**Background**

Toolrooms that make thread gauges, taps and short precision screws must finish the threads after hardening, when the steel can no longer be cut. They need a machine that grinds external threads on work held between centres. One operator will set it up and run it from the front, usually for small batches.

**Goals**

- Grind 60 degree threads, right or left hand, with helix angles up to 12 degrees.
- Take work up to 130 mm in diameter and 20 kg, 75 to 400 mm between centres, with up to 200 mm of thread.
- Keep lead error within 0.005 mm over 200 mm, and run-out of the head centre within 0.0025 mm.
- Grind on both the forward and the return stroke.
- Turn the work at any speed from 6 to 50 rpm.
- Set the depth of cut to 0.01 mm or finer.
- Restore the wheel's profile without taking the wheel off.
- Start with a lead of 2.54 mm. The operator must be able to change to other leads with hand tools.

**Constraints**

- Volume: 40 machines a year.
- Grinding wheels are the stock size, 500 x 10 x 254 mm, rated for 50 m/s and used down to 450 mm. Rim speed must stay above 35 m/s throughout.
- Centres are the toolroom's own, Morse taper 3.
- Supply: 440 V three-phase, 60 Hz, 16 A. There is no compressed air.
- Space: 2.4 m along the work axis, 2.5 m deep, 1.6 m high, in every working position. Mass at most 2,600 kg, dry.
- The work axis lies 900 to 1,150 mm above the floor.
- The cut is flooded with mineral grinding oil, which returns filtered. Oil and grit reach everything near the wheel.
- Opening the enclosure must cut power to all drives.

# The design

**Where the lead comes from**

The hardest figure is 0.005 mm of lead over 200 mm, so I settle that first. The usual layout puts a lead screw under the table and gears it to the spindle. With 130 mm work and a table beneath it, that screw lies at least 150 mm below the work axis. If the table pitches by only 5 seconds of arc, 24 millionths of a radian, the thread moves 150 x 0.000024 = 0.0036 mm. That is most of the allowance, before any gear error.

I put the master screw on the work axis instead. A bronze nut in the spindle's tail climbs a standing screw, so each turn moves spindle, table and work by one lead, with no gears between. The price is a screw and nut for every lead. To exchange them the operator takes off the clamp screw, end cover and left lid, undoes three screws and winds the master out to the left. The nut follows once its cap and set screw are off.

The stroke is 250 mm, with 12 mm of overrun at each end. The nut is 60 mm long, so it needs 274 + 60 = 334 mm of thread. The screw has 341 mm, and the nut stays fully engaged at both ends.

**What travels, and what stands still**

The wheelhead could travel instead of the work. With its slide, motor and dresser I estimate it at nearly half a tonne, and it would need a second long way above the infeed. So the table travels, and the wheel slide moves only in and out. This gives a T-shaped base.

The spindle runs in a bracket on the table, in two 7010 P4 bearings, and its tail slides through a bush in the fixed workhead. A 20 mm wide gear on it slides along a pinion 294 mm long, so the motor need not travel. Belt steps of 1, 1.4 and 2, a 2:30 worm and an 18:72 gear pair give 1,750 x 2 / 60 = 58 rpm at most. An inverter covers the rest: 6 rpm asks 360 rpm of the motor on the slowest step.

At 6 rpm the table creeps at 0.25 mm/s, where plain ways tend to stick and slip. It therefore runs on 42 rollers, 8 x 12 mm, in a vee and a flat. The wheel slide stays on plain scraped ways, which damp better.

**Grinding both ways**

On reversal, the clearance between screw and nut would shift the thread. A spring-loaded split nut would remove it, but would add drag and have to be made for every lead. I turn the master screw instead. A hydraulic piston with a rack rotates its holder by up to 18 degrees, or 2.54 x 18 / 360 = 0.127 mm. At 20 bar the 20 mm piston gives 628 N, and a stop screw sets the stroke.

To bring a roughed groove opposite the wheel, an eccentric shifts the whole screw holder by 3 mm either way.

**The wheelhead**

At 2.2 kW and 43 m/s the tangential force is 51 N. I allow about four times that, 200 N, pressing wheel and work apart. The wheel spindle has four 7210 P4 bearings in a 130 mm cartridge. The wheel hangs 90 mm from the middle of the front pair, with 302 mm between pairs. The 49.4 mm shaft then bends by about 200 x 90² x 392 / (3 x 210,000 x 292,000) = 0.0035 mm, which sparking out removes.

For the helix I tilt the whole wheelhead, motor included, about an axis through the wheel's centre. The wheel then stays opposite the same groove, and its belt does not twist. A 340 mm journal carries it and a 1:144 worm sets it.

One belt step turns every wheel at 1,655 rpm. A second one of 1,902 rpm would keep up the rim speed as the wheel wears, but could drive a new wheel past its rated 50 m/s. So each pulley has a single groove, beside a plain hub.

A crushing roll would need a new roll for each profile and would load the spindle heavily. I use three diamonds on one crank. Two slide at 30 degrees to the wheel's plane, and the third swings across the tip. A flank is at most 9.7 mm long and the stroke is 16 mm.

The infeed screw has 3 mm pitch, geared 11.875:1, so a handwheel turn gives 0.253 mm and each of 50 marks 0.005 mm. A hydraulic pawl can feed by itself between strokes.

**Iron, steel and sheet for forty a year**

Base, slide, cradle, table and workhead are grey iron, cast from foam patterns, which suits large hollow shapes at this volume. The base has 16 mm walls with windows that let the sand in and out. It is stress relieved before machining, and the ways under the table are a separate plate, hardened and ground. Most smaller castings are sand cast, with 1 to 3 degrees of draft.

Spindles and pinions are 42CrMo4, nitrided so that they distort little before grinding. The master screw is hardened tool steel. Lead and feed nuts and worm wheels are bronze. The wheel guard is ductile iron, because it must not shatter. Hoods, tank and cabinet are laser-cut and folded; the hood's nose is press formed.

I buy bearings, rollers, motors, belts, diamonds, the hydraulic unit, coolant pump and switchgear.

**Building it**

The base is levelled on five feet and takes the power unit and cabinet. The wheel slide and feed works follow, then the wheelhead, lowered into its ring. Next come way plate, rollers and table. The workhead is bolted down with its pinion in place. The spindle gear is lowered in, and the spindle is pushed through it from the right. Lead mechanism, work drive, tailstock, controls, tank and hoods finish the machine.

**Against the brief**

- Work size: met. The machine takes 150 mm diameter, 25 kg and 55 to 470 mm between centres. Half of 25 kg and the wheel's 200 N together put 235 N on a centre, which stresses its taper by 235 x 43 / 1,330 = 8 N/mm².
- Thread length: missed, except for threads that lie between 32 and 282 mm from the head centre's tip. Other work can be turned end for end, but on 400 mm work a 200 mm thread in the middle stays 18 mm out of reach either way, and one that runs to an end at least 32 mm. To reach them all the table needs 400 - 282 = 118 mm more stroke, with a longer screw, spindle, pinion and bed: does the buyer want that? The workhead would stand 118 mm further off and be as much longer, which makes about 2.10 + 2 x 0.118 = 2.34 m in all, so a layout must first show that the machine stays within 2.4 m and 2,600 kg. The model below doesn't have the longer stroke.
- Helix: met, 15 degrees each way. A left-hand thread needs a left-hand master screw and nut.
- Lead error, run-out and the 60 degree form: to be tested.
- Both strokes: provided for; the match of the two passes is to be tested.
- Work speed: met, up to 58 rpm.
- Depth setting: the handwheel reads 0.005 mm a mark; whether the slide follows so small a step is to be tested. The pawl's smallest step is one tooth. With 60 teeth on the ratchet wheel that would be 0.0132 mm and miss the target, so the wheel has 100, for 0.0132 x 60 / 100 = 0.0079 mm, or 0.0093 mm when the handwheel's click adds half a notch (0.253 / 90 / 2 = 0.0014 mm). The stop screw sets one to four teeth a stroke, 5 mm of its height for each.
- Dressing in place and change of lead: met. The dresser feeds 30 mm, and the wheel's radius wears by 25 mm. After dressing, the operator must reset the size ring by the amount removed.
- Rim speed: met, 39 m/s at worst, with a 450 mm wheel. A new wheel reaches 45 m/s at the motor's no-load 1,800 rpm. On a second, faster step it would then reach 51 m/s, and only the operator's care would prevent this; with one groove in each pulley the belt can't be put wrong.
- Wheel and centres: both fit. The hub's seat is 253.9 mm, the guard's room 512 mm, and the centres are Morse taper 3.
- Supply: met, 9.2 A in all, and no air.
- Space: met, 2.10 m long with the table at its far end, 2.23 m deep and 1.43 m high.
- Mass: to be tested by weighing; I estimate about 2,300 kg.
- Work axis: met, 1,005 mm.
- One operator at the front: met for running, with the feed handwheels, buttons and start lever there. For setting up it is missed: the helix handwheel lies 275 + 668 = 943 mm behind the bed's front, beyond an arm's reach, and the work belt's steps are reached only from behind the bed. The handwheel's shaft runs along the bed, so it needs a cross shaft and bevel gears to the front. The belt can stay on its fastest step if the motor is one that pulls steadily at 1,750 x 6 / 58 = 181 rpm. The model has neither.
- Coolant: a 50 micron basket filters the return. The 5.5 mm spout passes about 20 l/min at 1 bar (15 m/s x 24 mm², less a tenth for friction); whether that is enough is to be tested. Against oil and grit the wheel spindle has shaft seals, the ways have wipers and the rear table way a skirt; how well they keep grit out is also open until tested.
- Enclosure: missed. The hood switch acts on both channels of the safety relay and drops every contactor. But the hood has no lock and the wheel no brake, so the wheel coasts for an estimated half minute. This is the weakest point of the design, and even with the hood shut the wheel can be touched from the front, where the work is changed. That opening must get a screen with a switch like the hood's, and both must get a lock that lets go only when a monitor finds the wheel at rest, which costs the operator that half minute at each change of work. Still to be worked out are a screen that clears the table, tailstock and levers over their whole travel, the seats of the locks, and how locks and monitor join the safety circuit. The model has no screen, locks or monitor, and no machine may be released without them. The guard's hold on a burst wheel is also still to be tested.

design.py (build123d, millimetres) builds the pieces and their assembly, and ends with product, the parts list, where each made piece names the folder of its shop programs. Its other words: bodies: what moves as one, the first standing still; joins: how the copies of a body hold; joints: a tree, each at 0 in the pose drawn; stops: copies that meet at the end of a range; loops: pins that close a linkage; couples: gears, screws, belts and cables; followers: pushed along until they touch; springs: their two ends; order: each copy with the way it comes from, and how far; show: about six seconds of the product at work; along: threaded on before the wire is fixed; slings: cloth or cord fast to two bodies; bends: pressed aside as the other moves; yearly: how many are made in a year; spec: the ratings, loads, sizes and flows of such a product; drives: what moves each axis; tools: tool points with their payload; harnesses: wires and cables with their ends, holds and runs, cut to length. Part 1 of 10:

FILE: design.py
"""Precision external thread grinder with a coaxial master lead screw.

+x points to the operator, +y from workhead to tailstock. The work axis is x = 0, the wheel's plane y = 0.
"""
from collections import namedtuple
from functools import cache
from math import acos, asin, atan2, copysign, cos, degrees, dist, pi, radians, sin, tan

from build123d import *


# ---- Base
AXIS_Z = 1005
FRONT, BACK = 275, -85
WALL = 16
SOLE = 15
PEDESTAL_Y, PEDESTAL_R = (-795, 230), 60
BED_Y, BED_R, BED_Z = (-1060, 645), 100, (560, 772)
RIM_Z, GUTTER_Z, SEAT_Z = 800, 750, 806
BED_GROOVES, PEDESTAL_GROOVES = (633, 677, 721), (147, 290, 433)
BED_FLUTE, PEDESTAL_FLUTE = (4, 20), (6, 30)  # depth and width of the grooves
BED_FLUTE_END, PEDESTAL_FLUTE_END, DOOR_FLUTE_L = -842, -554, 386
RIM_SLOPE, BELLY_H, BELLY_SLOPE = 53, 35, 32
GUTTER_X, GUTTER_END, GUTTER_R = (100, 228), -995, 60
HEAD_RAIL_X, HEAD_PAD_Z, DAM_T, DAM_Z, WAY_SEAT_X = (70, 107), 816, 45, 788, 236
SWITCH_RECESS, TOE_RECESS = ((-203, -95), (457, 548)), ((-640, -520), (0, 72))  # y and z
END_SCREWS_X, END_SCREWS_Z = (123, 163), 760
FRONT_SCREWS, WAY_PLUG = [(-341, 521), (-49, 287)], (-181, 862)  # y and z
REAR_X, REAR_Y, REAR_TOP = -1230, (-330, 550), 792
SUMP_RIM, SUMP_R, CURB, GEAR_WELL_X = 24, 76, 22, (-1025, -800)
PEDESTAL_RIB_Y, REAR_RIB_X, FRONT_RIB_X = (-290, -274), (-790, -770), (-430, -414)
RIB_WINDOW, REAR_WINDOW, PANEL_WINDOW = ((-200, 170), (220, 480)), ((-145, 185), (400, 622)), ((-768, -298), (574, 702))  # y and z
GEAR_ROOM, SEAT_CORES_Y, LIFTING_HOLES = ((56, 200), (-185, 262)), ((245, 280), (325, 545)), [(-900, 440), (-150, 415)]
REAR_FOOT_Y, SUMP_Z = (-300, 430), 640
SHELF_Z, RIM_CORE_Z = 170, (730, 786)
DOOR_Y, DOOR_Z, DOOR_T = (-519, -62), (159, 450), 12
FEET = [(205, -715), (205, 150), (-1160, -230), (-1160, 360), (-160, REAR_FOOT_Y[1] - WALL / 2)]
FOOT_BOSS_Z, FOOT_BOSS_R, FOOT_HEXAGON, FOOT_NUT_H = (60, 100), 45, (20, 35), 12
SPANNER_WINDOWS = [((250, 280), (-735, -655)), ((135, 215), (205, 235)), ((-1180, -1090), (-305, -255)), ((-1180, -1090), (385, 435)), ((-215, BACK), (380, 435))]  # x and y
HEAD_WAY_Y, HEAD_VEE, HEAD_FLAT = (-1060, -400), (80, 850), (-85, -35)
PANEL_Y, PANEL_Z = (-808, -292), (565, 725)
BUTTON_Y, BUTTON_PITCH = -742, 71
BUTTON_ROWS = {"upper": (295, 672), "lower": (308, 599)}
PANEL_T, NAME_PLATE_T = 6, 4
BEZEL_H, PLUNGER_D, PLUNGER_STROKE, KNOB_STEM_D = 12, 26, 4, 12
PLUNGER_COLLAR, SELECTOR_THROW, KNOB_THROW = (1, 3), (-45, 45), (-135, 135)
Plate = namedtuple("Plate", "y z width height field screws")  # field: the thickness under the screws; screws: their spacing
DATA_PLATE = (96, 44, 0.91, 86)
PLATES = {"upper plate": Plate(-536, 749, 184, 42, 2, 168), "lower plate": Plate(-289, 297, 302, 70, 2, 284), "data plate": Plate(-777, 749, *DATA_PLATE), "oil plate": Plate(-208, 636, *DATA_PLATE)}
REAR_COVER_AT, REAR_COVER_SIZE = (20, 500), (400, 270)
DEVICE_HOLE = 30.5  # IEC 60947-5-1, 30 mm devices

# ---- Table
STROKE, OVERRUN = (-200, 50), 12  # the overtravel switch opens at the ends of the stroke; the table coasts in the overrun, short of its stop pin
TRAVEL = (STROKE[0] - OVERRUN, STROKE[1] + OVERRUN)
TABLE_Y, TABLE_Z, TABLE_BACK = (-140, 875), 927, 10
WAY_Y = (-215, 600)
VEE_X, VEE_Z = 36, 838  # root of the rear roller way
FLAT_X, FLAT_Z, FLAT_TRACK = 218, 878, 20
ROLLER_D, ROLLER_L, ROLLERS, ROLLER_PITCH = 8, 12, 14, 46
CAGE_Y, CAGE_W, CAGE_T, VEE_TRACK = 244, 19, 3.42, 22  # the track is measured up the flank
STOP_PIN, WAY_DOWELS = (130, 400), [(135, -200), (135, 570)]
RIB_X, RIB_H, VEE_RELIEF, WIPER_T = (140, 170), 23, 3, 5
BRACKET_Y, BOSS_END, BOSS_D = -235, -315, 140
SLOT_X, RIB_Y = 90, (-20, 710)
WAY_FRONT, FLAT_LAND, APRON_X = 247, 32, 252
BRACKET_X, BRACKET_SOLE, BRACKET_PEAK, HAUNCH_X, APRON_H = (-78, 186), -100, 96, (86, 180), -179  # heights from the work axis
TROUGH_X, TROUGH_Y, TROUGH_DEPTH, WELL_X = (176, 234), (-105, 845), 14, (24, 186)
BRACKET_HOLES, DOG_ENTRY_Y, APRON_HOLE_Y = [(118, -45), (118, -85)], 200, -118
TABLE_CORES_X, TABLE_CORES_Y = (92, 180), ((-110, 90), (110, 320), (630, 690))
DOG_Z, DOG_SLOT_Y, DOG_W, DOGS_Y = 908, 245, 55, (317.5, 522.5)
DOG_LIP, DOG_TONGUE, DOG_GAP, DOG_NUT_L, TRIP_FLAT = 6, 3, 2, 20, -17
SKIRT_Z, SKIRT_FLARE, SKIRT_SCREW_PITCH = (846, 869, 885), 8, 195  # lower edge, bend and top
LIMIT_AT, LIMIT_STROKE, LIMIT_TIP, LIMIT_ROLLER_D, LIMIT_TRIP = (-20, 565, 892), 5, 25, 10, 2  # the contacts open after 2 mm, and are forced open after 3.5
LIMIT_RAMP, LIMIT_CAM_T, LIMIT_CAM_H, LIMIT_CAM_L = 30, (3, 9.5), 12, 62  # degrees; thickness at the toe and on the lobe
LIMIT_CAM_SCREWS, LIMIT_SET = (36, 53), 2  # from the toe; the cams are set in slots, so far each way
TRIP_X, TRIP_Y, TRIP_Z, TRIP_ARM, TRIP_HUB_D, TRIP_HUB_L, TRIP_TIP_D, CAM_SWITCH_SCREWS = 322, 440, 745, 113, 38, 21, 24, 60

# ---- Workhead; heights are measured from the work axis
HEAD_Y, HEAD_HALF, LID_SPLIT_Y = (-962, -565), 108, -785
HEAD_FLOOR, HEAD_BELT, HEAD_SPLIT, HEAD_R = -183, -73, -8, 10
HEAD_TOE_X, HEAD_TOE_L, HEAD_TOE_H = 58, 26, -143
HEAD_ROOM_HALF, HEAD_LEDGE, HEAD_END_WALLS, BAR_GUIDE_Y = 96, -140, (24, 20), (-842, -822)
LID_LUG_X, LID_LUG_RIM = -119, 8.5
COVER_END = -1160
LEAD, MASTER_D, MASTER_L = 2.54, 25.4, 346  # 10 threads an inch
SPINDLE_REAR, SPINDLE_NOSE, NOSE_SEAL_AT, DRIVE_PIN = -803, -125, 2, (42, 0)
WORK_BEARINGS, WORK_NUT_Y, NUT_CAP_THREAD, GEAR_SEAT_D = (BOSS_END, -168), BOSS_END - 14, 18, 44.97
WORK_M, SPINDLE_TEETH, PINION_TEETH, PINION_ANGLE = 2, 72, 18, 120
SPINDLE_GEAR_Y, SPINDLE_GEAR_FACE, WORM_Y, WORM_WHEEL_W, WORM_L = -685, (15, 35), -898, 24, 36
PINION_BEARINGS, WORM_BEARINGS, WORM_BOSS_X, BEARING_CAP_SCREWS = (-950, -582), (-130, 0), -135, (53, 3, 60)
PICKUP_Y, PICKUP_H, PICKUP_THROW, PICKUP_CAM_D = -763, -90, 3, 36
BAR_X, FORK_Y, FORK_T, PICKUP_CAM = 45, -1040, 8, (37, 53.8)
DISC_SPRING, DISC_SPRING_H = (40, 20.4, 1), 1.9  # DIN 2093: outside, bore, thickness; fitted height, of 2.3 free
HOLDER_GEAR_Y, HOLDER_MOUTH, HOLDER_D, HOLDER_BORE, FORK_GROOVE_D = (-1122, -1100), -1029, 40, 26, 32
LEAD_SLEEVE_Y, LEAD_SLEEVE_D, LEAD_BEARING_T, HOLDER_NUT_H, MASTER_FLANGE = (-1096, -1054), 62, 4, 9, (48, 8)
FORK_SPRING_AT, FORK_SPRING_Y, HOLDER_DOWELS = (20.5, -41), (-1090, FORK_Y), [(46, -4), (-10, -56)]
RACK_M, RACK_TEETH, RACK_X, RACK_Y, COMPENSATION = 1.5, 36, -34, -1114, 18
HOLDER_BODY_Y, CYLINDER_H, PLUG_WASHER, COVER_PARTING = (-1132, -1050), (-55, 45), 1.5, -30
RACK_BORE, PISTON_BODY, PISTON_ENDS = 22, (-28, 27), (-46, 45)
PLUG_D, PLUG_NOSE, PLUG_COLLAR, PLUG_H, PLUG_PORT_H, PLUG_LEAD_IN = 27, 17, (32, 3), 15, 9, (20, 2.5)  # the lead-in's angle and length
PORT_PLUG_FLATS, STOP_PLUG_FLATS, STOP_SCREW_L = 24, 36, 35
HOLDER_HALF, HOLDER_FLANGE_H, HOLDER_WEB_X, HOLDER_WEB_H, HOLDER_TIE_X, HOLDER_TIE_H = 58, (-104, 43), (-56, -36), (-50, 40), (36, 56), (-13, 16)
CLIP_Y, CLIP_H, CLIP_D, CLIP_TAB, CLIP_T = -1006, -22, 7, 10, 3
NUT_FLAT_AT, NUT_FLAT_R, BAR_D, BAR_SEAL_AT, PICKUP_SEAL_AT = 30, 16.5, 15.8, 80, 110
OIL_PLUG_Y, OIL_PLUGS_H = -700, {"filler": -40, "level": -92, "drain": -157}
OIL_DRIP, OIL_STUB, OIL_FUNNEL_D, MASTER_OIL_WAY = (-2, -1139, 28), (26, -1147), 12, 6  # the oil meter drips into a stub of the master screw: its diameter and end
PICKUP_HUB, PICKUP_BOSS, PICKUP_RIM, PICKUP_DISH_R, PICKUP_RIM_R, GRIP_ANGLE = 122, 24, (18, 43), 72, 93, 17
WORK_MOTOR_Y, WORK_MOTOR_Z, MOTOR_PLATE_T = -980, 200, 19.05
BELT_TAKE_UP = 14
WORK_PULLEY_X, WORK_STEP, WORM_END = -200, 16, -218
MOTOR_STEPS, WORM_STEPS = (120, 140, 160), (120, 100, 80)
GUARD_X, GUARD_R = (-238, -118), (75, 160)
MT3_D, MT3_SLOPE, MT3_L = 23.825, 0.0502, 81  # Morse taper 3

# ---- Tailstock
TAIL_Y, TAIL_JOINT, TAIL_TOP = (315, 470), 962, 1030
QUILL_Y, QUILL_D, QUILL_STROKE = (232, 455), 38, 20
BARREL_Y, TAIL_BASE_X, TAIL_BODY_X = (262, 490), (-4, 186), (0, 150)
TAIL_RANGE, TEE_HEAD = (-215, 200), 28
QUILL_LOCK_Y, QUILL_LOCK_L = 380, 25
CLAMP_Y, CLAMP_STEM, LEVER_Y, LEVER_X, LEVER_Z = 392, 60, 440, 122, 1050
LEVER_ARM = 36  # the lever turns on a lug this far behind the quill, and rests on the post at LEVER_X
TONGUE_Y, TONGUE_W, TONGUE_H, NUT_WELL = 432, 20, 6, 47
SETOVER_Y, SETOVER_Z, SETOVER, SETOVER_FLATS, PEG_X = 332, 998, 2, (292, 306), 120
SCREW_BOSS_X, SETOVER_CAP_T, SPRING_CAP_DEPTH = 250, 14, 40

# ---- Wheelhead; pieces of the cradle are measured from the wheel's centre
WHEEL_X = -285
WHEEL_D, WHEEL_W, WHEEL_BORE, FLANGE_D = 450, 10, 254, 330  # 500 when new, drawn worn to its least size
BLOTTER_T, FLANGE_LAND, FLANGE_RELIEF, FLANGE_BACK, SPIGOT_END = 0.4, 25, 1.6, 28, -5  # the flanges bear on their outer lands only, through card
FLANK, GUARD_HALF, GUARD_FRONT, GUARD_WALL = 30, 40, 250, 8
CROWN_R, CROWN_H, COVER_PAD_U, COVER_PAD_W = (195, 165), 16, 222, (122, 178, 256)  # the crown's foot and top; the pad's corners
GUARD_SCREWS = [(222, 140), (-40, 304), (-188, 220), (-120, -258), (92, -252)]  # all but the first
VALVE_LUG = (7, 36), (58, 86)
VALVE_STEP, VALVE_STEPS = 16, 2  # the valve is screwed on higher for thick work
COCK_PORT, COCK_SEAL, COCK_STOP, COCK_NECK, COCK_HEAD, LEVER_SEAT = 124, 133, 142, 1.3, (150.1, 172), 168
SEAL_CAP_SCREWS, BALANCE_D = (110, 4, 45), 170
INFEED, HELIX, DRESS_FEED = (-50, 60), 15, (-30, 0)
SLIDE_X, SLIDE_Y, SLIDE_Z = (-890, -330), (-255, 345), (670, 720)
SLIDE_FLAT_Y, SLIDE_VEE_Y = (-250, -195), 300
NUT_LUG_X, WIPER_HOLES = (-600, -520), [[(-14, v), (14, v)] for v in (14, 32)]
RING_U, JOURNAL_D, CHEEK, EYE_BOLT = (-560, -420), 340, 25, (-335, 150)
CARTRIDGE_Y, CARTRIDGE_D, CARTRIDGE_HOLE, CHEEK_D, GUARD_ROOM_D = (62, 420), 130, 134, 390, 512
SPINDLE_HOUSING_D, BELT_CASE_R, BELT_COVER_R = 186, 120, 124
WHEEL_BEARINGS = (70, 90, 372, 392)
WHEEL_MOTOR_U, WHEEL_MOTOR_W, WHEEL_MOTOR_Y = -720, 40, 428  # IEC 100L
WHEEL_PULLEY_Y, WHEEL_STEP, MOUNT_T = 444, 22, 19.05
MOUNT_W, MOUNT_SCREWS, MOUNT_SLOT, JACK_LUG_U, JACK_LUG_Y = 236, 188, 33, (-586, -566), 298
TILT_LUG_Y, TILT_WORM_L, TILT_FACE, TILT_PIN_AT, TILT_FLAT = (60, 85), 44, 24, 42, 8
TILT_SQUARE, TILT_SQUARE_Y, TILT_STOP, EAR_R = 12, (-186, -168), (205, 174), 218  # the stop screw's radius and angle
SCALE_R, SCALE_T, HELIX_INDEX_R, TILT_LEVER_L = (164, 210), 0.91, 205, 300
DRIVER_D, DRIVEN_D, PULLEY_HUB_D = 140, 148, 80  # one groove each: a faster step could drive a new wheel past its rated speed
BELT_CASE_Y, BELT_WALL = (430, 462, 538), 7
CRANK_U, CRANK_THROW, RAM_D = -285, 8, 80
CRANK_PARK, GEARHEAD_OFFSET = 165, -10  # the motor parks the crank at this angle, as drawn, where all three diamonds stand clear of the wheel
CRANK_PIN, CRANK_PIN_D, CRANK_HUB, CRANK_SHAFT, CRANK_SHAFT_D, CRANK_FLAT = (-33, 11), 8, (11, 28), (15, 50), 8, 3
DRESS_BAR_W, DRESS_BAR_T, NIB_AT = 34, 9.5, 56
RAM_W, DRESSER_FACE, DRESSER_COVER_H, DRESSER_WIPER_T, RAM_WIPER = (-24, 0), 30, 30, 3, (90, 5)
DRESSER_DOWELS, DRESSER_OILER, BAR_PLUNGER_AT = [(-28, -48), (-28, 48)], (-54, -24), (-23.5, -DRESS_BAR_W / 2, 6)
DRESSER_TONGUE = (55, 22)  # tip and underside of the cover's tongue, which follows the wheel at 6 mm and shuts the guard over the diamonds
TIP_PIVOT, TIP_LEVER_T, TIP_FLAT = 22, 10, LEAD / 8
CREST_R = WHEEL_D / 2 - TIP_FLAT / 2 / tan(radians(FLANK))
TIP_NIB_W = RAM_W[0] - 0.05 - TIP_LEVER_T / 2
TIP_NIB_AT = -CRANK_U - TIP_PIVOT - (CREST_R**2 - TIP_NIB_W**2) ** 0.5

# ---- Feed works; places are (y, z)
FEED_WHEEL, DRESS_WHEEL, RATCHET_WHEEL = (255, 687), (-33, 698), (84, 531)
FEED_M, FEED_TEETH, FEED_SHIFT = 2.5, (15, 50, 16, 57), 0.3
FEED_LEAD, FEED_D = 3, 32  # Tr32x3
DRESS_SHAFT = (-100, 570)
TAIL_JOURNAL, TAIL_BOLTS, TAIL_FLANGE_T = 19.97, 65, 11  # the dresser shaft's rear bearing
FEED_PANEL_X, IDLER_X, PINION_X = (60, 80), 88, (118, 143)
FEED_PANEL_Z, HOUSING_SPIGOT = SEAT_Z - 16, 56
THRUST_RIB_T, THRUST_RIB_SPAN, THRUST_PAD_Z, THRUST_SCREWS_Z = 24, 84, (568, 656), (582, 640)
FEED_SHANK_D, THRUST_COLLAR_T, NUT_OILER_X = 28, 8, -560  # the shank passes through the nut's thread
BUSH_D, BUSH_L, IDLER_BUSH_D, FEED_JOURNAL, HUB_SEAT = 32, 20, 22, 24.98, 19.97
IDLER_SPAN, IDLER_FACE, JACK_FACE, JACK_L = (FEED_PANEL_X[1] - IDLER_X + 0.1, 52), (0, 28), (-47, -31), 60
PINION_FACES = {"feed": PINION_X, "dress": PINION_X, "ratchet": (IDLER_X, IDLER_X + IDLER_FACE[1])}
HUB_X, HUB_L = {"feed": 372, "dress": 322, "ratchet": 352}, 30
HUB_WASHER_T = 3
DRUMS = {"feed": (196, 79), "dress": (168, 60), "ratchet": (146, 74)}  # diameter and depth of the housings
FEED_RING, ARM_SEAT, ARM_Z = (208, 62), 95, (39, 61)
CLICK_SEAT_U, CLICK_SEAT_Z = (130, 170), 78
INDEX_ANGLE, INDEX_SEAT = 152, 83.5
DRESS_LOCK_L = 40  # the knurled screw passes through the handwheel and locks it against the drum
SPLINE_M, SPLINE_TEETH, JACK_TEETH = 2, 24, 72
JACK_X, DRESS_BELT_X, DRESS_PULLEYS = -895, -919, (60, 20)
GEAR_GUARD_X, GEAR_GUARD_W, GEAR_GUARD_H = (-1040, -882, -850), 200, 32  # end, riser and foot
PAWL_X, PAWL_Y, PAWL_Z, PAWL_STROKE, PAWL_GUARD_T = 372, 0, 390, 25, 4.76
PAWL_CYLINDER_H, PAWL_ROD_H, PAWL_T, PAWL_PIVOT, PAWL_LIFT = 51, 57, 6.35, (9, 12), 5
PAWL_H, PAWL_TIP, PAWL_TAIL, PAWL_SPRING_AT = 60, 7, 17, (11.5, -7, 2)
CARRIER_HALF, CARRIER_Y, CARRIER_H, CARRIER_LEDGE = 8, (-30, 15), 19, (17, 5)
PAWL_GUARD_H, PAWL_STOP_AT = 110, (376, -24)  # the stop screw allows four teeth a stroke, and one fewer for each 5 that it is set lower
PAWL_PLATE_T, PAWL_REACH, PAWL_ARM_Y, TRAY_Y = 14, 175, (-58, -36), (55, 168)
CLICK_ANGLE, CLICK_T, FEED_RATCHET_T = 30, 0.61, 16
START_Y, START_Z, START_HUB, START_SOCKET, START_STEM = 470, 615, 44, (0, 13, 31), 154
COUNTER_AT, SIZE_SWITCH_AT, CONDUIT_AT = (-62, 578), (-142, 567), (50, 378)
SIZE_STOP_X, SIZE_STOP_Z, SIZE_STOP_TIP, SIZE_STOP_L = 422, 784, 58, 100
SIZE_RING, RING_LOCK_ANGLE, RING_LOCK_Z, RING_LOCK_L = (206, 180, 34), -135, 23, 16  # the slip ring's outside, bore and width; its lock screw
SIZE_SEAT_D = SIZE_RING[1] - 0.15
SIZE_DOG_ANGLE, SIZE_DOG_R, SIZE_DOG_Z, SIZE_DOG_W = 45, (102.5, 115), (21, 56), 12  # z: its pivot and its tip
SIZE_DOG_EYE, SIZE_DOG_SPRING, SIZE_DOG_FOLD, DOG_PIN = 7.5, 0.5, 70, (4, 14)  # thickness of its eye and of the wave washer; degrees
BOX_SWITCH_H, BOX_SWITCH_HOLES = 22, [(0, -9), (0, 9)]

# ---- Hood, cabinet, tank
HOOD_X, HOOD_Y, HOOD_SEAM, HOOD_NOSE = (-1675, 5), (-360, 580), -1072, -140
HOOD_EAVES, HOOD_TOP, HOOD_CHAMFER, VISOR_RUN, HOOD_R = 1352, 1423, 55, 80, 20
HOOD_T, PAN_T, THIN = 1.9, 3.04, 1.52
PAN_X, PAN_Y, PAN_RIM = (-1686, -134), (-376, 596), 832
HOOD_GAP, HOOD_STROKE, HANDLE_SCREWS = 5, 590, 112
RUNNER_X, RUNNER_W, RUNNER_H = (HOOD_SEAM, HOOD_NOSE - 20), 7.938, 25.4  # flat bar 5/16 x 1 inch
CABINET_X, CABINET_Y, CABINET_Z = (-895, -135), (600, 800), (520, 1192)
METER, METER_D, LAMPS = (108, 1033), 80, [(72, 1121), (152, 1121)]
HINGE_AT, HINGES_Z, HINGE_T = (CABINET_X[0] - 7, CABINET_Y[1] + 1), (620, 1060), 4
LATCH_AT = (CABINET_X[1] - 52, sum(CABINET_Z) / 2)
DOOR_GAP, CABINET_LIP, GASKET = 3.5, 30, (18, 5)  # the gasket's width and free thickness
LATCH_GRIP = DOOR_GAP + 2
TANK_X, TANK_Y, TANK_Z, TANK_T = (-1290, -485), (-1110, -460), 497, 2.66
PUMP_AT, DECK_T, PUMP_FLANGE_T, PUMP_SCREWS, PUMP_OUTLET_H = (-1110, -565), 4.76, 10, (170, 4, 45), 26
DRAIN_X, DRAIN_Z, DRAIN_D, DRAIN_WALL, DRAIN_BEND = -560, 597, 25.4, 1.5, 76
DRAIN_WELL_L, DRAIN_WELL_W, DRAIN_WELL_Z = 70, 40, 578
DRAIN_END, LID_SLOT = (-976, -909), 30
BASKET_AT, BASKET_D, BASKET_H = (DRAIN_END[0], -935), 170, 350
HOSE_Z, HOSE_RISER = TANK_Z + DECK_T + PUMP_OUTLET_H, (PUMP_AT[0], -112)

# ---- Switchgear
PLATE_X, PLATE_Z, PLATE_T, PLATE_GAP = (-858, -236), (605, 1180), 2.66, 15
PLATE_STUDS = [(-843, 640), (-843, 1110), (-260, 640), (-305, 1110)]
FIRST_COLUMN, COLUMN = -360, 50
RAILS = [(690, -660, 260), (870, -520, 380), (1060, -520, 380)]  # height, middle, length
DUCTS = [(770, 570), (965, 425), (1155, 570)]  # height, length
UPRIGHT_X, DUCT_W, DUCT_H, DUCT_END, RAIL_H, RAIL_END = -260, 40, 60, 50, 7.5, 15
Device = namedtuple("Device", "rail columns width height depth poles pitch grams")
SWITCHGEAR = {
    "Isolator": Device(2, [0], 54, 85, 70, 3, 14, 250),
    "Motor breaker": Device(2, [1, 2, 3, 4, 5], 45, 90, 78, 3, 14, 300),
    "Control supply": Device(2, [6], 54, 100, 100, 4, 7.5, 450),
    "Safety relay": Device(1, [0], 35, 100, 115, 5, 5, 200),
    "Contactor": Device(1, [1, 2, 3, 4], 45, 78, 86, 5, 8.5, 350),
    "Terminal strip": Device(0, [4, 5, 6, 7, 8], 33, 48, 47, 4, 8.2, 70),
}
INVERTER_AT, INVERTER_SIZE = (-800, 980), (108, 128, 135)
BOARD_AT, BOARD_SIZE, BOARD_T, BOARD_R, STANDOFF = (-410, 670), (240, 100), 1.6, 3, 12
BOARD_HOLES = [(u, v) for u in (-112, 0, 112) for v in (-29, 29)]
# Terminal blocks of the cycle board: place along the edge, upper (1) or lower edge, nets
TERMINALS = {
    "supply": (50, 1, "+24V GND FUSED GND"),
    "lamps": (-100, 1, "SAFE GND DONE GND"),
    "safety": (-50, 1, "FUSED S11 S12 FUSED GND RESET S21 S22 SAFE"),
    "contactors": (0, 1, "HOLD WHEEL COOLANT SAFE GND"),
    "inverter": (100, 1, "COMMON FORWARD REVERSE REF SPEED REF_LOW"),
    "interlock": (-102, -1, "STOP S12 STOP_2 S22"),
    "size": (-80, -1, "SAFE SIZE"),
    "counter": (-58, -1, "PAWL GND SIZE GOING"),
    "start": (-36, -1, "SAFE LEVER"),
    "speed": (-18, -1, "REF GRIND RETURN REF_LOW"),
    "trip": (0, -1, "SAFE BACK"),
    "panel": (41, -1, "S11 STOP S21 STOP_2 FUSED RESET SAFE HOLD WHEEL COOLANT DRESS RUN FEED"),
    "valves": (87, -1, "SLACK GND PAWL GND"),
    "dresser": (108, -1, "DRESSER GND WHEEL"),
}
VENTS_Z, VENT_HOLE = (650, 1100), 92
CABLE_ENTRIES, CABLE_RISER = {"power": (-620, 430), "control": (-340, 430)}, (-1160, 30)
CABLE_D = {20: 10, 12: 6}  # by the gland's thread
LUG_T, GLAND_L, SOCKET_L = 1, 22, 12

# ---- Oil pipes
POWER_UNIT_AT, MANIFOLD_AT = (155, -290), (102, 758)
VALVE_PORTS, MANIFOLD_PORTS = (-50, -25, 0, 25, 50), (0, -46, -15, 15, 46)
HEAD_RISER, PAWL_PIPES, UNION_L, OIL_LINE_D, OIL_BEND = (22, -992), (75, 411), 14, 4, 45
WAY_PORTS, WAY_PORT_Y, OIL_WAY = (100, 193), (20, 240), 3.2

# ---- Standard parts
CAP_HEADS = {3: 5.5, 4: 7, 5: 8.5, 6: 10, 8: 13, 10: 16, 12: 18, 16: 24}  # ISO 4762
BUTTON_HEADS = {3: 5.7, 4: 7.6, 5: 9.5, 6: 10.5, 8: 14}  # ISO 7380
HEX_HEADS = {8: (13, 5.3), 10: (16, 6.4)}  # ISO 4017: across flats, height
SHOULDER_SCREWS = {6: (5, 9.5, 10, 4.5), 8: (6, 11, 13, 5.5), 10: (8, 13, 16, 6.7)}  # ISO 7379: thread and its length, head and its height
CLEARANCE = {3: 3.4, 4: 4.5, 5: 5.5, 6: 6.6, 8: 9, 10: 11, 12: 13.5, 16: 17.5}
CLINCH_NUTS = {4: (5.4, 7.9), 5: (6.4, 8.7)}  # shank and body
LOCK_NUTS = {5: (8, 4.7, 6.2), 8: (13, 6.8, 9.2), 12: (18, 10.8, 14.4)}  # ISO 7040: across flats, height of the hexagon and over all
KEYS = {16: (5, 5, 3), 20: (6, 6, 3.5), 25: (8, 7, 4), 28: (8, 7, 4), 45: (8, 7, 4)}  # DIN 6885: width, height, depth in the shaft
BEARING_SIZES = {"6004": (20, 42, 12), "7010": (50, 80, 16), "7210": (50, 90, 20)}
RELIEVED_D = 49.4  # both spindles between their bearing seats
LEVER_STUD, LEVER_SOCKET = 14, 16.5  # the M10 studs of the hand levers, and their holes
TIGHT, DOWEL_TIGHT = 0.012, 0.02  # interference of a bearing ring and of a dowel or bush; the oversize of bought parts is drawn on their seats
G18, G14, G12, G1 = 9.73, 13.16, 20.96, 33.25  # ISO 228 pipe threads
DRAFT, CAST_FILLET, KEY_PLAY = 1.1, 3, 0.3
SPRINGS = {"Holder spring": (2.5, 16, 11, 64, 50), "Quill spring": (2.8, 28, 13, 118, 75), "Pawl spring": (0.6, 5, 10, 19, 15)}  # wire, outside, active coils, free and fitted length
BELTS = {"SPZ": (8.5, 2, 11), "SPA": (11, 2.75, 13.75)}  # pitch width, rim over the pitch line, groove depth

# ---- Sizes that follow from the above
ADD, CUT, KEEP = Mode.ADD, Mode.SUBTRACT, Mode.INTERSECT
FORE, AFT, RIGHT, LEFT, UP, DOWN = (1, 0, 0), (-1, 0, 0), (0, 1, 0), (0, -1, 0), (0, 0, 1), (0, 0, -1)
Worm = namedtuple("Worm", "module starts teeth lead angle worm_r wheel_r")


def about(middle, width):
    return middle - width / 2, middle + width / 2


def pair(spacing):
    return [(u, 0) for u in about(0, spacing)]


def inset(span, by):
    return span[0] + by, span[1] - by


def polar(r, angle, centre=(0, 0)):
    return centre[0] + r * cos(radians(angle)), centre[1] + r * sin(radians(angle))


def heading(a, b):
    return degrees(atan2(b[1] - a[1], b[0] - a[0]))


def ring_of(d, count, start=0, centre=(0, 0)):
    return [polar(d / 2, start + 360 * k / count, centre) for k in range(count)]


def worm_set(module, starts, teeth, lead):
    angle = acos(pi * module * starts / lead)
    return Worm(module, starts, teeth, lead, degrees(angle), lead / (2 * pi * tan(angle)), module * teeth / (2 * cos(angle)))


def idler_between(pinion, gear, side):
    first, second, span = FEED_M * sum(FEED_TEETH[:2]) / 2, FEED_M * sum(FEED_TEETH[2:]) / 2, dist(pinion, gear)
    return polar(first, heading(pinion, gear) + side * degrees(acos((first**2 + span**2 - second**2) / (2 * first * span))), pinion)


def meshed(line, teeth, mate_teeth, turn):
    """How far a gear stands turned to mesh with one at turn, from which it lies in the direction line."""
    return (line + 180 + (180 - (turn - line) * teeth) / mate_teeth) % (360 / mate_teeth)


def along_x(x, y, z, turn=0):
    return Location(Plane((x, y, z), x_dir=RIGHT, z_dir=FORE)) * Rot(0, 0, turn)


def along_y(x, y, z, turn=0):
    return Location(Plane((x, y, z), x_dir=FORE, z_dir=RIGHT)) * Rot(0, 0, turn)


def facing(point, way):
    return Location(Plane(point, z_dir=way))


def at(station, flip=False):
    """A place on a shaft."""
    return Pos(0, 0, station) * Rot(180 if flip else 0, 0, 0)


def spot(frame, x=0, y=0, z=0):
    return tuple((frame * Pos(x, y, z)).position)


def bolt_ring(frame, station, d, count, start=0):
    return [spot(frame, u, v, station) for u, v in ring_of(d, count, start)]


WORK_WORM, TILT_WORM = worm_set(2.5, 2, 30, 16), worm_set(3, 1, 144, 9.45)
FEED_RATIO = FEED_TEETH[1] * FEED_TEETH[3] / (FEED_TEETH[0] * FEED_TEETH[2])
FEED_SCREW = polar(FEED_M * (FEED_TEETH[0] + FEED_TEETH[3]) / 2, 55, RATCHET_WHEEL)
FEED_IDLER, DRESS_IDLER = idler_between(FEED_WHEEL, FEED_SCREW, -1), idler_between(DRESS_WHEEL, DRESS_SHAFT, -1)
THRUST_RIBS_Y = about(FEED_SCREW[0], THRUST_RIB_SPAN)
JACK = (DRESS_SHAFT[0], DRESS_SHAFT[1] + SPLINE_M * (SPLINE_TEETH + JACK_TEETH) / 2)
PINION_AT = polar(WORK_M * (SPINDLE_TEETH + PINION_TEETH) / 2, -PINION_ANGLE)
WORM_H = PINION_AT[1] - WORK_WORM.worm_r - WORK_WORM.wheel_r
TILT_U, TILT_W = RING_U[1] + CHEEK + TILT_FACE / 2, TILT_WORM.worm_r + TILT_WORM.wheel_r
MOTOR_SHELF_W = WHEEL_MOTOR_W - 100 - MOUNT_T
PISTON_STROKE = radians(COMPENSATION) * RACK_M * RACK_TEETH / 2
WORK_MOTOR_H = PEDESTAL_Y[0] - MOTOR_PLATE_T - WORK_MOTOR_Y
PINION_FACE = tuple(SPINDLE_GEAR_Y + edge + end for edge, end in zip(SPINDLE_GEAR_FACE, TRAVEL))
DOG_SEAT = TRIP_TIP_D / 2 + DOG_GAP + HEX_HEADS[8][1]
ROLLER_RISE = ROLLER_D * 2**0.5
LIMIT_SWITCH, LIMIT_RISE = Pos(*LIMIT_AT), TABLE_BACK - LIMIT_AT[0] - LIMIT_TIP + LIMIT_TRIP - LIMIT_CAM_T[0]
LIMIT_LEAD = LIMIT_RISE / tan(radians(LIMIT_RAMP)) - LIMIT_ROLLER_D / 2 * tan(radians(LIMIT_RAMP / 2))  # from a cam's toe to the roller as the switch opens
LIMIT_CAMS = [Pos(TABLE_BACK, LIMIT_AT[1] - end, LIMIT_AT[2]) * Rot(flip, 0, 0) * Pos(0, -LIMIT_LEAD) for end, flip in zip(STROKE, (0, 180))]
PAN_FLOOR = REAR_TOP + PAN_T
HOOD_MID = sum(HOOD_Y) / 2
SLIDE_WAYS_Y = (sum(SLIDE_FLAT_Y) / 2, SLIDE_VEE_Y)
SLIDE_PORTS = [(sum(SLIDE_X) / 2, y) for y in SLIDE_WAYS_Y]
WIPER_SCREWS = [(y + u, SLIDE_Z[0] + v) for y, holes in zip(SLIDE_WAYS_Y, WIPER_HOLES) for u, v in holes]
REAR_COVER = along_x(REAR_X - PAN_T, *REAR_COVER_AT)
TAIL_BEARING = along_x(REAR_X, *DRESS_SHAFT, 90)
LATCH = along_y(LATCH_AT[0], HINGE_AT[1], LATCH_AT[1])
METER_AXIS = along_x(CABINET_X[1], CABINET_Y[0] + METER[0], METER[1])
INTERLOCK = Pos(HOOD_NOSE - 24, HOOD_Y[1] - 22, PAN_FLOOR) * Rot(0, 0, 90)
PLATE_FACE = CABINET_Y[0] + HOOD_T + PLATE_GAP + PLATE_T
WIRE_Y = PLATE_FACE + DUCT_H / 2
BOARD, INVERTER = along_y(BOARD_AT[0], PLATE_FACE + STANDOFF, BOARD_AT[1], 180), along_y(INVERTER_AT[0], PLATE_FACE, INVERTER_AT[1], 180)
RAIL_PLACES = [(along_y(x, PLATE_FACE, z), length) for z, x, length in RAILS]
DUCT_PLACES = [(along_y(UPRIGHT_X - (DUCT_W + length) / 2, PLATE_FACE, z), length) for z, length in DUCTS] + [(along_y(UPRIGHT_X, PLATE_FACE, (DUCTS[0][0] + DUCTS[2][0]) / 2, -90), DUCTS[1][1])]
VENTS = [along_x(CABINET_X[0], sum(CABINET_Y) / 2, z) * at(0, True) for z in VENTS_Z]
MAIN_HANDLE = along_y(FIRST_COLUMN, HINGE_AT[1] + HOOD_T, RAILS[2][0])

WORK, WHEEL = Pos(0, 0, AXIS_Z), Pos(WHEEL_X, 0, AXIS_Z)
WORK_AXIS, WHEEL_AXIS, TILT_AXIS = WORK * along_y(0, 0, 0), WHEEL * along_y(0, 0, 0), WHEEL * along_x(0, 0, 0)
SPINDLE_AXIS = WORK_AXIS * Rot(0, 0, -90)
PINION_TURN = meshed(PINION_ANGLE, SPINDLE_TEETH, PINION_TEETH, 0) - 100
PINION_AXIS = WORK * along_y(PINION_AT[0], 0, PINION_AT[1], PINION_TURN)
WORM_AXIS = WORK * along_x(0, WORM_Y, WORM_H, 90 + (PINION_TURN - 90) * WORK_WORM.teeth / WORK_WORM.starts)
WORK_MOTOR_AXIS = along_x(0, WORK_MOTOR_Y, WORK_MOTOR_Z)
PICKUP_AXIS = WORK * along_x(0, PICKUP_Y, PICKUP_H, 90)
RACK_AXIS = WORK * Pos(RACK_X, RACK_Y, 0)
PORT_PLUG, STOP_PLUG = RACK_AXIS * at(CYLINDER_H[1]), RACK_AXIS * at(CYLINDER_H[0], True)
OIL_METER = PORT_PLUG * Pos(0, -PORT_PLUG_FLATS / 2, PLUG_PORT_H) * Rot(90, 0, 0)
LEAD_CLAMP = facing((0.01 - LEAD_SLEEVE_D / 2, sum(LEAD_SLEEVE_Y) / 2, AXIS_Z), AFT)
PIPE_CLIP = WORK * along_x(HOLDER_WEB_X[0], CLIP_Y, 0) * Rot(180 - DRAFT, 0, 0) * Pos(0, -CLIP_H)
WHEEL_MOTOR_AXIS = WHEEL * along_y(WHEEL_MOTOR_U, 0, WHEEL_MOTOR_W)
TILT_WORM_AXIS = WHEEL * along_y(TILT_U, 0, TILT_W, -90)
TILT_HANDWHEEL = TILT_WORM_AXIS * at(-TILT_LUG_Y[1] - 0.1, True)
HELIX_INDEX, HELIX_SCALE = WHEEL * along_x(TILT_U + 20, -sum(TILT_LUG_Y) / 2, TILT_W), TILT_AXIS * at(TILT_U + TILT_FACE / 2)
HELIX_ZERO = 90 + degrees(asin(sum(TILT_LUG_Y) / 2 / HELIX_INDEX_R))
CRANK_AXIS, VALVE, RAM_KEY = WHEEL * Pos(CRANK_U, 0, 0), WHEEL * Pos(GUARD_FRONT + 10, 0, 102), TILT_AXIS * at(RING_U[1] + CHEEK)
CRANK, CRANK_PIN_AT = CRANK_AXIS * Rot(0, 0, CRANK_PARK), polar(CRANK_THROW, CRANK_PARK)
BARS_PARKED = [CRANK_THROW * cos(radians(CRANK_PARK - side * FLANK)) for side in (1, -1)]
DRESS_BARS = [CRANK_AXIS * Rot(flip, 0, 0) * Rot(0, 0, FLANK) * Pos(parked, 0, 0.05) for flip, parked in zip((0, 180), BARS_PARKED)]
DRESSER_SIDES = [CRANK_AXIS * Rot(flip, 0, 0) for flip in (0, 180)]
BAR_PLUNGERS = [side * Rot(0, 0, FLANK) * facing(BAR_PLUNGER_AT, LEFT) for side in DRESSER_SIDES]
TIP_PARKED = heading(CRANK_PIN_AT, (TIP_PIVOT, 0))
TIP_LEVER = CRANK_AXIS * Pos(TIP_PIVOT, 0, TIP_NIB_W) * Rot(0, 0, TIP_PARKED)
GEARHEAD = CRANK_AXIS * Pos(GEARHEAD_OFFSET, 0)
SETOVER_AXIS = along_x(0, SETOVER_Y, SETOVER_Z)
QUILL_LOCK = facing((0.015 - QUILL_D / 2, QUILL_LOCK_Y, AXIS_Z), AFT)
SETOVER_CAP = SETOVER_AXIS * at(SCREW_BOSS_X)
SETOVER_DIAL = SETOVER_CAP * at(SETOVER_CAP_T + 0.05)
TANK, PUMP = Pos(sum(TANK_X) / 2, 0, 0), Pos(*PUMP_AT, TANK_Z + DECK_T)
VISOR = Pos(HOOD_X[1] - VISOR_RUN / 2, HOOD_MID, (HOOD_EAVES + HOOD_TOP) / 2) * Rot(0, degrees(atan2(HOOD_TOP - HOOD_EAVES, VISOR_RUN)), 0)


def gear_train(gear, idler, pinion):
    """The axes of a feed gear, its idler and its pinion, turned so that the teeth mesh."""
    idler_turn = meshed(heading(gear, idler), FEED_TEETH[3], FEED_TEETH[2], 0)
    pinion_turn = meshed(heading(idler, pinion), FEED_TEETH[1], FEED_TEETH[0], idler_turn)
    return along_x(0, *gear), along_x(0, *idler, idler_turn), along_x(0, *pinion, pinion_turn)


FEED_SCREW_AXIS, FEED_IDLER_AXIS, FEED_WHEEL_AXIS = gear_train(FEED_SCREW, FEED_IDLER, FEED_WHEEL)
DRESS_SHAFT_AXIS, DRESS_IDLER_AXIS, DRESS_WHEEL_AXIS = gear_train(DRESS_SHAFT, DRESS_IDLER, DRESS_WHEEL)
FEED_WHEEL_AXIS *= Rot(0, 0, 360 / FEED_TEETH[0])
DRESS_WHEEL_AXIS *= Rot(0, 0, -3 * 360 / FEED_TEETH[0])
RATCHET_AXIS = along_x(0, *RATCHET_WHEEL, meshed(heading(FEED_SCREW, RATCHET_WHEEL), FEED_TEETH[3], FEED_TEETH[0], 0))
JACK_AXIS = along_x(0, *JACK, meshed(90, SPLINE_TEETH, JACK_TEETH, 0))
FEED_RATCHET, CLICK = FEED_WHEEL_AXIS * at(HUB_X["feed"] - FEED_RATCHET_T), Pos(HUB_X["feed"] - FEED_RATCHET_T / 2, *FEED_WHEEL)
SIZE_RING_AXIS = FEED_WHEEL_AXIS * at(HUB_X["feed"]) * Rot(0, 0, SIZE_DOG_ANGLE)
RING_LOCK = Rot(0, 0, RING_LOCK_ANGLE) * along_x(SIZE_SEAT_D / 2, 0, RING_LOCK_Z)
DOG_PIVOT = along_x(SIZE_DOG_R[0], 0, SIZE_DOG_Z[0])
DOG_PINS = [DOG_PIVOT * Rot(0, 0, turn) * Pos(side * (SIZE_DOG_W + DOG_PIN[0]) / 2, arm, -8) for turn, side, arm in ((0, 1, 8), (SIZE_DOG_FOLD, -1, 14))]
HANDWHEEL_AXES = {"feed": FEED_WHEEL_AXIS, "dress": DRESS_WHEEL_AXIS, "ratchet": RATCHET_AXIS}
HOUSINGS = {"feed": along_x(FRONT, *FEED_WHEEL), "dress": along_x(FRONT, *DRESS_WHEEL, INDEX_ANGLE), "ratchet": along_x(FRONT, *RATCHET_WHEEL)}
FLAT_CAGE, VEE_CAGE = Pos(FLAT_X, CAGE_Y, FLAT_Z), Pos(VEE_X, CAGE_Y, VEE_Z)
VEE_WINGS = [Rot(0, -45 * side, 0) * Pos(VEE_TRACK * side, 0, 0) for side in (1, -1)]
TRACKS = [FLAT_CAGE] + [VEE_CAGE * wing for wing in VEE_WINGS]


# Wipers of the table's ways, which also keep the roller cages: place, half outline, screw
TABLE_WIPERS = {
    "Table flat wiper": ((FLAT_X, TABLE_Y[0], FLAT_Z), [(9.9, 0), (9.9, 21, 3)], (5, 16)),
    "Table vee wiper": ((VEE_X, TABLE_Y[0], VEE_Z), [(VEE_RELIEF, VEE_RELIEF), (24, 24), (24, 46, 3)], (12, 38)),
    "Bed flat wiper": ((FLAT_X, WAY_Y[1] + WIPER_T, FLAT_Z), [(14, -16, 3), (14, ROLLER_D)], (7, -9)),
    "Bed vee wiper": ((VEE_X, WAY_Y[1] + WIPER_T, VEE_Z), [(24, -12, 3), (24, ROLLER_RISE + 18), (18, ROLLER_RISE + 18), (VEE_RELIEF, ROLLER_RISE + VEE_RELIEF)], (14, -3)),
}
GRIPS, RIM_HOLES = ([PICKUP_AXIS * Rot(0, 0, GRIP_ANGLE + a) * along_x(PICKUP_RIM_R, 0, PICKUP_HUB + 30) for a in (first_at, first_at + 180)] for first_at in (0, 90))
OIL_PLUGS = {name: facing((-HEAD_HALF - 4 * (name == "filler"), OIL_PLUG_Y, h), AFT) for name, h in OIL_PLUGS_H.items()}


def wiper_screws(host, y):
    return [(x + side * u, y, z + v) for name, ((x, _, z), _, (u, v)) in TABLE_WIPERS.items() if name.startswith(host) for side in (-1, 1)]


def button(row, k):
    return along_x(BUTTON_ROWS[row][0], BUTTON_Y + k * BUTTON_PITCH, BUTTON_ROWS[row][1])


# ---- Screwed joints: head, thread, length, what the screw passes before its thread, its way in, the places of the heads
Fixing = namedtuple("Fixing", "head d length grip way places")
FIXINGS = {
    "door": Fixing("Cap", 6, 16, 5, AFT, [(FRONT - 7, y, z) for y in (DOOR_Y[0] + 12, DOOR_Y[1] - 12) for z in (194, 406)]),
    "rear cover": Fixing("Cap", 6, 16, PAN_T, FORE, [spot(REAR_COVER, u, v) for u in about(0, REAR_COVER_SIZE[0] - 30) for v in about(0, REAR_COVER_SIZE[1] - 30)]),
    "tail bearing": Fixing("Cap", 8, 25, PAN_T + TAIL_FLANGE_T, FORE, [spot(TAIL_BEARING, *p, -PAN_T) for p in pair(TAIL_BOLTS)]),
    "control panel": Fixing("Button", 6, 16, PANEL_T, AFT, [(FRONT + PANEL_T, -770 + 92 * k, 717) for k in range(6)] + [(FRONT + PANEL_T, PANEL_Y[0] + 9, z) for z in (580, 684)]),
    **{name: Fixing("Button", 3, 8, p.field, AFT, [(FRONT + p.field, y, p.z) for y in about(p.y, p.screws)]) for name, p in PLATES.items()},
    "power unit": Fixing("Cap", 8, 16, 4, DOWN, [(x, y, SHELF_Z + 4) for x in (75, 235) for y in (-420, -160)]),
    "way plate": Fixing("Cap", 10, 35, 19, DOWN, [(x, y, SEAT_Z + 19) for x in (100, 170) for y in (-200, 300, 570)]),
    "way gallery": Fixing("Set", 5, 6, 0, FORE, [(TABLE_BACK, WAY_PORT_Y[0], SEAT_Z + 14)]),  # a plug, set in thread sealant
    "table wipers": Fixing("Cap", 4, 12, WIPER_T, RIGHT, wiper_screws("Table", TABLE_Y[0] - WIPER_T)),
    "bed wipers": Fixing("Cap", 4, 12, WIPER_T, LEFT, wiper_screws("Bed", WAY_Y[1] + WIPER_T)),
    "nose ring": Fixing("Cap", 5, 12, 3, LEFT, bolt_ring(WORK_AXIS, TABLE_Y[0] + 3, 98, 4, 45)),
    "way skirt": Fixing("Button", 5, 10, THIN, FORE, [(TABLE_BACK - THIN, TABLE_Y[0] + 20 + k * SKIRT_SCREW_PITCH, SKIRT_Z[2] - 7) for k in range(6)]),
    "limit cam": Fixing("Cap", 5, 20, LIMIT_CAM_T[1], FORE, [spot(cam, -LIMIT_CAM_T[1], y) for cam in LIMIT_CAMS for y in LIMIT_CAM_SCREWS]),
    "limit switch": Fixing("Cap", 5, 16, 6, DOWN, [(LIMIT_AT[0] - 18, y, RIM_Z + 6) for y in about(LIMIT_AT[1], 44)]),
    "driver": Fixing("Cap", 6, 16, 5, LEFT, bolt_ring(SPINDLE_AXIS, SPINDLE_NOSE + 5, 46, 3, 60)),
    "workhead": Fixing("Cap", 16, 50, 23, DOWN, [(0, y, AXIS_Z + HEAD_FLOOR + WALL) for y in (-810, -625)]),  # in the oil bath: heads bedded in sealant
    "pinion cap": Fixing("Cap", 4, 12, 5, LEFT, bolt_ring(PINION_AXIS, HEAD_Y[1] + 5, *BEARING_CAP_SCREWS)),
    "worm cap": Fixing("Cap", 4, 12, 5, FORE, bolt_ring(WORM_AXIS, WORM_BOSS_X - 5, *BEARING_CAP_SCREWS)),
    "left lid": Fixing("Cap", 6, 25, 14, DOWN, [(LID_LUG_X, y, AXIS_Z + HEAD_SPLIT + 14) for y in (-925, -820)]),
    "right lid": Fixing("Cap", 6, 25, 14, DOWN, [(LID_LUG_X, y, AXIS_Z + HEAD_SPLIT + 14) for y in (-745, -605)]),

    "holder bracket": Fixing("Cap", 8, 25, 15, RIGHT, [(x, HEAD_Y[0] - 15, AXIS_Z + h) for x, h in ((46, 32), (46, -40), (-10, -92))]),
    "end cover": Fixing("Cap", 8, 25, 12, RIGHT, [(-86, HEAD_Y[0] - 12, AXIS_Z + h) for h in (-25, -95)]),
    "master nut": Fixing("Set", 6, 6, 0, DOWN, [(0, SPINDLE_REAR + NUT_FLAT_AT, AXIS_Z + NUT_FLAT_R + 6)]),
    "fork": Fixing("Cap", 8, 20, FORK_T, RIGHT, [(BAR_X, FORK_Y, AXIS_Z + PICKUP_H)]),
    "master screw": Fixing("Cap", 5, 16, MASTER_FLANGE[1], RIGHT, bolt_ring(WORK_AXIS, HOLDER_GEAR_Y[0] - MASTER_FLANGE[1], 37, 3)),
    "compensator stop": Fixing("Cap", 6, STOP_SCREW_L, 19.5, UP, [(RACK_X, RACK_Y, AXIS_Z + PISTON_ENDS[0] - PISTON_STROKE - STOP_SCREW_L)]),  # sets any stroke from 0 to 9
    "spindle gear": Fixing("Set", 6, 10, 0, DOWN, [(0, SPINDLE_GEAR_Y + 7, AXIS_Z + 35.5)]),
    "worm wheel": Fixing("Set", 6, 10, 0, DOWN, [spot(PINION_AXIS, 25.5, 0, WORM_Y - 20)]),
    "work motor pulley": Fixing("Set", 8, 20, 0, DOWN, [spot(WORK_MOTOR_AXIS, 0, 34, WORK_PULLEY_X + WORK_STEP / 2)]),
    "wheel motor pulley": Fixing("Set", 8, 20, 0, UP, [spot(WHEEL_MOTOR_AXIS, 0, 34, WHEEL_PULLEY_Y + 1.5 * WHEEL_STEP)]),
    "trip lever": Fixing("Set", 6, 10, 0, UP, [(TRIP_X, TRIP_Y, TRIP_Z - 16)]),
    "start hub": Fixing("Set", 6, 12, 0, UP, [(FRONT + START_HUB + 9, START_Y, START_Z - 18)]),
    "motor plate": Fixing("Cap", 10, 20, 8, RIGHT, [(x, PEDESTAL_Y[0] - 8, z) for x in (-35, 150) for z in (62, 325)]),
    "work motor": Fixing("Cap", 12, 30, 16, RIGHT, [(x, WORK_MOTOR_Y + WORK_MOTOR_H - 16, WORK_MOTOR_Z + h) for x in (-10, 125) for h in (-118, 118)]),
    "guard lid": Fixing("Button", 8, 16, THIN, FORE, [(GUARD_X[0], y, z) for y, z in ((-930, 610), (-918, 710))]),
    "dogs": Fixing("Cap", 8, 35, 23, AFT, [(FRONT + 22, y, DOG_Z) for y in DOGS_Y]),
    "left dog": Fixing("Hex", 8, 90, 0, LEFT, [(TRIP_X, TRIP_Y - DOG_SEAT, TRIP_Z + TRIP_ARM)]),
    "right dog": Fixing("Hex", 8, 60, 0, RIGHT, [(TRIP_X, TRIP_Y + DOG_SEAT, TRIP_Z + TRIP_ARM)]),
    "slot end": Fixing("Cap", 5, 12, 0, AFT, [(FRONT - 14, TABLE_Y[1] - 12 + CAP_HEADS[5] / 2, DOG_Z)]),
    "near tail stop": Fixing("Cap", 6, 10, 0, DOWN, [(SLOT_X, CLAMP_Y + TAIL_RANGE[0] - (TEE_HEAD + CAP_HEADS[6]) / 2, TABLE_Z - 23)]),
    "far tail stop": Fixing("Cap", 6, 10, 0, DOWN, [(SLOT_X, CLAMP_Y + TAIL_RANGE[1] + (TEE_HEAD + CAP_HEADS[6]) / 2, TABLE_Z - 23)]),
    "trip switch": Fixing("Cap", 5, 16, 6, AFT, [(FRONT + 6, y, TRIP_Z) for y in about(TRIP_Y, CAM_SWITCH_SCREWS)]),
    "start switch": Fixing("Cap", 5, 16, 6, AFT, [(FRONT + 6, y, START_Z) for y in about(START_Y, CAM_SWITCH_SCREWS)]),
    "spring cap": Fixing("Cap", 5, 16, 8, LEFT, bolt_ring(WORK_AXIS, BARREL_Y[1] + 8, 62, 3, 30)),
    "setover cap": Fixing("Cap", 5, 16, 8, AFT, bolt_ring(SETOVER_CAP, 8, 56, 3, 60)),
    "setover dial": Fixing("Set", 6, 10, 0, DOWN, [spot(SETOVER_DIAL, 0, 15, 8)]),
    "feed panel": Fixing("Cap", 8, 20, 7, DOWN, [(40, y, SEAT_Z - 9) for y in (-120, 40, 200)]),
    "feed thrust": Fixing("Cap", 10, 35, 16, AFT, [(FEED_PANEL_X[0] + 16, y, z) for y in THRUST_RIBS_Y for z in THRUST_SCREWS_Z]),
    "feed nut": Fixing("Cap", 6, 25, 12, FORE, bolt_ring(FEED_SCREW_AXIS, NUT_LUG_X[0] - 12, 60, 4, 45)),
    "feed housing": Fixing("Cap", 8, 25, 12, AFT, [(FRONT + 12, *p) for p in ring_of(110, 3, 90, FEED_WHEEL)]),
    "dress housing": Fixing("Cap", 8, 25, 12, AFT, [(FRONT + 12, *p) for p in ring_of(110, 3, 30, DRESS_WHEEL)]),
    "ratchet housing": Fixing("Cap", 8, 25, 12, AFT, [(FRONT + 12, *p) for p in ring_of(90, 3, 90, RATCHET_WHEEL)]),
    "stop arm": Fixing("Cap", 8, 25, 15, LEFT, [spot(HOUSINGS["feed"], ARM_SEAT + 15, v, sum(ARM_Z) / 2) for v in (-10, 10)]),
    "index": Fixing("Cap", 4, 12, 5, tuple(-Plane(HOUSINGS["dress"]).x_dir), [spot(HOUSINGS["dress"], INDEX_SEAT + 5, 0, z) for z in (14, 48)]),
    "feed ratchet": Fixing("Cap", 6, 25, FEED_RATCHET_T, FORE, bolt_ring(FEED_RATCHET, 0, 150, 3, 60)),
    "click": Fixing("Cap", 4, 12, CLICK_T, DOWN, [spot(CLICK, 0, y, CLICK_T) for y in (146, 158)]),
    "pawl bracket": Fixing("Cap", 8, 25, PAWL_PLATE_T, AFT, [(FRONT + PAWL_PLATE_T, y, z) for y, z in ((-10, 430), (130, 412))]),
    "pawl arm": Fixing("Cap", 6, 16, 7, FORE, [(FRONT + PAWL_PLATE_T - 7, sum(PAWL_ARM_Y) / 2, PAWL_Z + h) for h in (37, 52)]),
    "drip tray": Fixing("Cap", 6, 16, 7, FORE, [(FRONT + PAWL_PLATE_T - 7, y, PAWL_Z - 25) for y in inset(TRAY_Y, 25)]),
